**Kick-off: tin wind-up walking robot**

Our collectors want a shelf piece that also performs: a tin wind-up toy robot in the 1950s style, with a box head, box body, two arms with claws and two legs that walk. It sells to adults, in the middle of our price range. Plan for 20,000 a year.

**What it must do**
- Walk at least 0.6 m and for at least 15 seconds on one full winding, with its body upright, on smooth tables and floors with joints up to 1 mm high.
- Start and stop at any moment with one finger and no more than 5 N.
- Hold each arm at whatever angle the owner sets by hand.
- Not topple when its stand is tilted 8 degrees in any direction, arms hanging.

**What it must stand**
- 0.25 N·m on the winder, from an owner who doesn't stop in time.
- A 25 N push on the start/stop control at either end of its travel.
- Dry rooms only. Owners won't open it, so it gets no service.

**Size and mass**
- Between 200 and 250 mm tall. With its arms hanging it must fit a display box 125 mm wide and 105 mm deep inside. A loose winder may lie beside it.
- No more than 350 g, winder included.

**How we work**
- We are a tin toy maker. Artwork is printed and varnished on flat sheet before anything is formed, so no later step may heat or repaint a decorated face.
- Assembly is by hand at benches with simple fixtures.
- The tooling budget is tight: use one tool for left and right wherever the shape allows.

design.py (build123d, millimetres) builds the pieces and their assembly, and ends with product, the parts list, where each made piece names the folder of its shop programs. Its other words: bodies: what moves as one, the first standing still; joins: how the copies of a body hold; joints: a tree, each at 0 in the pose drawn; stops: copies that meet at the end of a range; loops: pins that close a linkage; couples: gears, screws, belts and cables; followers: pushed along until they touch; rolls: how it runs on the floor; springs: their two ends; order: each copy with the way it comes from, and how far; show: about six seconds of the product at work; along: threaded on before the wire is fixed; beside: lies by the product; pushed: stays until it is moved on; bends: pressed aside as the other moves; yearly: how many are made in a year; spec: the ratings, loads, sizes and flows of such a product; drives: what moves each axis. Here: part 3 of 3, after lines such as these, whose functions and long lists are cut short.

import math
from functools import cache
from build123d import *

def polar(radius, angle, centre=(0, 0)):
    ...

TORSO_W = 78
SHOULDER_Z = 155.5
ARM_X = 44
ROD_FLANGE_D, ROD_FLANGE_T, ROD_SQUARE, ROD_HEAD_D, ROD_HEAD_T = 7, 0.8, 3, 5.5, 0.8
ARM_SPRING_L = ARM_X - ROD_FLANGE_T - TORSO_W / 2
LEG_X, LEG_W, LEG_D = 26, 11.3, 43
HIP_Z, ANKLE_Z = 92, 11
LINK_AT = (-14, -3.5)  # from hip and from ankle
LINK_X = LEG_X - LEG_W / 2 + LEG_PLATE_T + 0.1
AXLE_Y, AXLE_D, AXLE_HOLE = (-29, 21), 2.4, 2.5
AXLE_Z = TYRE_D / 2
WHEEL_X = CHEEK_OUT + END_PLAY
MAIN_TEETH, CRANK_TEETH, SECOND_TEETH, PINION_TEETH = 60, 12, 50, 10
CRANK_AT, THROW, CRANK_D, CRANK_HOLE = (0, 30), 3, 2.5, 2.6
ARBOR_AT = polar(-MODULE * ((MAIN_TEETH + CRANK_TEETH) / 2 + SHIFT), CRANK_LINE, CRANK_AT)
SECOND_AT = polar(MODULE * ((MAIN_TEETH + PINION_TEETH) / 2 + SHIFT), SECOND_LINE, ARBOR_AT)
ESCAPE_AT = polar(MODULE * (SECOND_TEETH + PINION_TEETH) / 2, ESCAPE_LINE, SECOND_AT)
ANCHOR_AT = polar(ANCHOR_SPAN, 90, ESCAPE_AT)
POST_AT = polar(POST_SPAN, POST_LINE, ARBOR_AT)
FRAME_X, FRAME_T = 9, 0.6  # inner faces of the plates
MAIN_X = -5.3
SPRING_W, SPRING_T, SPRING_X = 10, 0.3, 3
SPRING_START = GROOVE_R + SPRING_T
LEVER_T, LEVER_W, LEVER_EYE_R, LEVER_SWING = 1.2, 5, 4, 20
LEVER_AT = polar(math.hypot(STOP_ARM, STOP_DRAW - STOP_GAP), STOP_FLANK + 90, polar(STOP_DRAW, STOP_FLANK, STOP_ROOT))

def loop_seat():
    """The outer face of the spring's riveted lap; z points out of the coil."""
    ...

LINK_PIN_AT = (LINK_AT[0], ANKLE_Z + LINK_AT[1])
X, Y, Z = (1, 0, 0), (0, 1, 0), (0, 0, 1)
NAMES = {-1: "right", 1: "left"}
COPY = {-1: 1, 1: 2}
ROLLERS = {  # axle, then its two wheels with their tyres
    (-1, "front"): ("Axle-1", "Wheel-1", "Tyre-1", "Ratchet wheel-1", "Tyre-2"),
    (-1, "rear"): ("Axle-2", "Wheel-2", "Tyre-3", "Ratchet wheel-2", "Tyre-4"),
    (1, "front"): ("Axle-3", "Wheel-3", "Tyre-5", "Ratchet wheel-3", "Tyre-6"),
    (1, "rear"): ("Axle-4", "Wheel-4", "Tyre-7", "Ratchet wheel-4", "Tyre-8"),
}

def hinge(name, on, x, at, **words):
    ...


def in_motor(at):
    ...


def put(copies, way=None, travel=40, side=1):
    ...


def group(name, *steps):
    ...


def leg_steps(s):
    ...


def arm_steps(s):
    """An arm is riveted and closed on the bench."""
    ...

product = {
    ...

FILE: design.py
    "joints": [
        hinge("stop lever", "torso", LEVER_T / 2 - FRAME_X, in_motor(LEVER_AT), range=[0, LEVER_SWING], holds_by=["Lever spring-1", "Stop lever-1"]),
        hinge("main wheel", "torso", MAIN_X, in_motor(ARBOR_AT), after={"stop lever": LEVER_SWING}),  # the spring runs down after 6.5 turns
        hinge("arbor", "main wheel", MAIN_X, in_motor(ARBOR_AT)),  # it turns only backward, to wind, and until the spring is solid
        *(hinge(name, "torso", 0, in_motor(at)) for name, at in (("crank", CRANK_AT), ("second wheel", SECOND_AT), ("escape wheel", ESCAPE_AT))),
        hinge("anchor", "torso", 0, in_motor(ANCHOR_AT), range=[-10, 10]),
        *(joint for s, name in NAMES.items() for joint in (
            hinge(f"{name} arm", "torso", s * ARM_X, (0, SHOULDER_Z), holds_by=[f"Arm spring-{COPY[s]}", f"Shoulder rod-{COPY[s]}"]),
            hinge(f"{name} leg", "torso", s * LEG_X, (0, HIP_Z), range=[-6, 6]),
            hinge(f"{name} link", "torso", s * LINK_X, in_motor(LINK_AT), range=[-6, 6]),
            hinge(f"{name} foot", f"{name} leg", s * LEG_X, (0, ANKLE_Z), range=[-6, 6]),
            hinge(f"{name} pawl", f"{name} foot", s * LEG_X + WHEEL_X, LINK_PIN_AT, range=[-15, 0]),
            hinge(f"{name} rear pawl", f"{name} foot", s * LEG_X + WHEEL_X, (0, ANKLE_Z), range=[0, 4]),
            *(hinge(f"{name} {end} roller", f"{name} foot", s * LEG_X, (y, AXLE_Z)) for end, y in zip(("front", "rear"), AXLE_Y)))),
    ],
    "stops": [{"joint": "stop lever", "at": at, "between": ["Stop lever-1", "Motor frame-1"]} for at in (0, LEVER_SWING)],
    "loops": [loop for s, name in NAMES.items() for loop in (
        {"between": [f"{name} leg", "crank"], "type": "slot", "along": Z, "at": [s * (LEG_X - LEG_W / 2), 0, HIP_Z + CRANK_AT[1] + s * THROW], "axis": X},
        {"between": [f"{name} link", f"{name} foot"], "at": [s * LINK_X, *LINK_PIN_AT], "axis": X})],
    "couples": [
        {"follows": "crank", "drive": "main wheel", "ratio": -MAIN_TEETH / CRANK_TEETH, "between": ["Crank pinion-1", "Main wheel-1"]},
        {"follows": "second wheel", "drive": "main wheel", "ratio": -MAIN_TEETH / PINION_TEETH, "between": ["Pinion-1", "Main wheel-1"]},
        {"follows": "escape wheel", "drive": "second wheel", "ratio": -SECOND_TEETH / PINION_TEETH, "between": ["Pinion-2", "Second wheel-1"]},
    ],
    "followers": [
        {"joint": "anchor", "between": ["Anchor-1", "Escape wheel-1"], "pushed": True},
        *({"joint": f"{NAMES[s]} pawl", "between": [f"Pawl-{n}", f"Ratchet wheel-{2 * n - 1}"], "toward": 1} for s, n in COPY.items()),
        *({"joint": f"{NAMES[s]} rear pawl", "between": [f"Rear pawl-{n}", f"Ratchet wheel-{2 * n}"], "toward": -1} for s, n in COPY.items()),
    ],
    "bends": [["Ratchet disc-1", "Main wheel-1"]],
    "springs": [
        {"copy": "Mainspring-1", "from": ["arbor", [SPRING_X, *in_motor(polar(SPRING_START, 0, ARBOR_AT))]], "to": ["torso", [SPRING_X, *in_motor(POST_AT)]]},
        *({"copy": f"Arm spring-{n}", "from": ["torso", [s * TORSO_W / 2, 0, SHOULDER_Z]], "to": [f"{NAMES[s]} arm", [s * (ARM_X - ROD_FLANGE_T), 0, SHOULDER_Z]]} for s, n in COPY.items()),
        {"copy": "Lever spring-1", "from": ["stop lever", [LEVER_T - FRAME_X, *in_motor(LEVER_AT)]], "to": ["torso", [LEVER_T - FRAME_X + ARM_SPRING_L, *in_motor(LEVER_AT)]]},
    ],
    # The drive is the spring, 27 N mm for each turn of the key; it has no controller, and slows from 120 to 50 degrees a second
    "drives": [{"joint": "main wheel", "by": ["Mainspring-1", "Main wheel-1"], "rated": 0.095, "peak": 0.165, "speed": 85}],
    "rolls": {"along": [0, -1, 0], "wheels": [[f"{NAMES[s]} {end} roller", parts[2], parts[4]] for (s, end), parts in ROLLERS.items()]},
    "beside": ["Key-1", "Stand-1"],  # to wind, the key is put on the arbor, in front of the hanging left arm
    "order": [
        group("second wheel", put("Pinion-1"), put("Second wheel-1", X, 10, -1), put("Spindle-1", X, 25)),
        group("escape wheel", put("Pinion-2"), put("Escape wheel-1", X, 10), put("Spindle-2", X, 25)),
        group("anchor", put("Anchor-1"), put("Anchor weight-1", X, 10), put("Spindle-3", X, 25)),
        group("mainspring", put("Mainspring-1"), put("Spring rivet-1", (0, *tuple(loop_seat().z_dir)[:2]), 10)),  # it is coiled into a keeper ring, which is drawn off once the cover is on
        group("main wheel", put("Arbor collar-1"), put("Main wheel-1", X, 10)),
        group("arbor", put("Arbor-1"), *(put(copy, X, 25, -1) for copy in ("@mainspring", "Ratchet disc-1", "@main wheel"))),
        group("crankshaft", put("Crankshaft-1"), put("Crank pinion-1", X, 25, -1)),
        group("stop lever", put("Lever rivet-1"), put("Lever spring-1", X, 10, -1), put("Stop lever-1", X, 10, -1)),
        *leg_steps(-1), *leg_steps(1), arm_steps(-1), arm_steps(1),
        put("Motor frame-1"),  # it lies on a nest, whose bushes hold the shafts upright by their pivots
        *(put(copy, X) for copy in ("Spring post-1", "@stop lever", "@second wheel", "@escape wheel", "@anchor", "@crankshaft", "@arbor")),
        put("Motor cover-1", X, 50),
        put(["Hip rod-1", "Link rod-1"], X, 80),
        *(step for s, n in COPY.items() for step in (put([f"Crank-{n}", f"Hip spacer-{n}", f"Spacer-{n}"], X, 30, s), put(f"Crank bush-{n}", X, 10, s), put(f"@{NAMES[s]} leg", X, 40, s))),
        {"put": ["Torso floor-1"], "path": [[0, 0, -4], [0, -70, -4]]},
        put("Torso shell-1", Z, 90),
        *(step for s, n in COPY.items() for step in (put(f"Shoulder washer-{n}", Y, 50, -1), put(f"@{NAMES[s]} arm", X, 45, s))),  # the rods are pinched through the open front
        put("Torso front-1", Y, 30, -1), put("Torso back-1", Y, 30),
        put("Neck-1", Z, 20), put("Head shell-1", Z, 50), put("Crown-1", Z, 10), put("Ear-1", X, 10, -1), put("Ear-2", X, 10),
        *({"put": [f"Ear washer-{n}"], "path": [[-4 * s, 0, 0], [-4 * s, -60, 0]]} for s, n in COPY.items()),  # through the open face
        put("Face-1", Y, 20, -1), put("Head back-1", Y, 20),
        put("Key-1", Z, 20), put("Stand-1", Z, 20),
    ],
    "show": [
        {"move": {"stop lever": LEVER_SWING}, "seconds": 0.5},
        {"move": {"main wheel": 288, "roll": 130}, "seconds": 3.5, "steady": True},
        {"move": {"stop lever": 0}, "seconds": 0.5},
        {"move": {"right arm": -80, "left arm": -100}, "seconds": 1.5},
    ],
    "spec": {
        "size": [113, None, 220],
        "grams": 285,
        "loads": [{"joint": "stop lever", "newtons": 25}, {"joint": "main wheel", "newton_metres": 0.25}],
    },
}
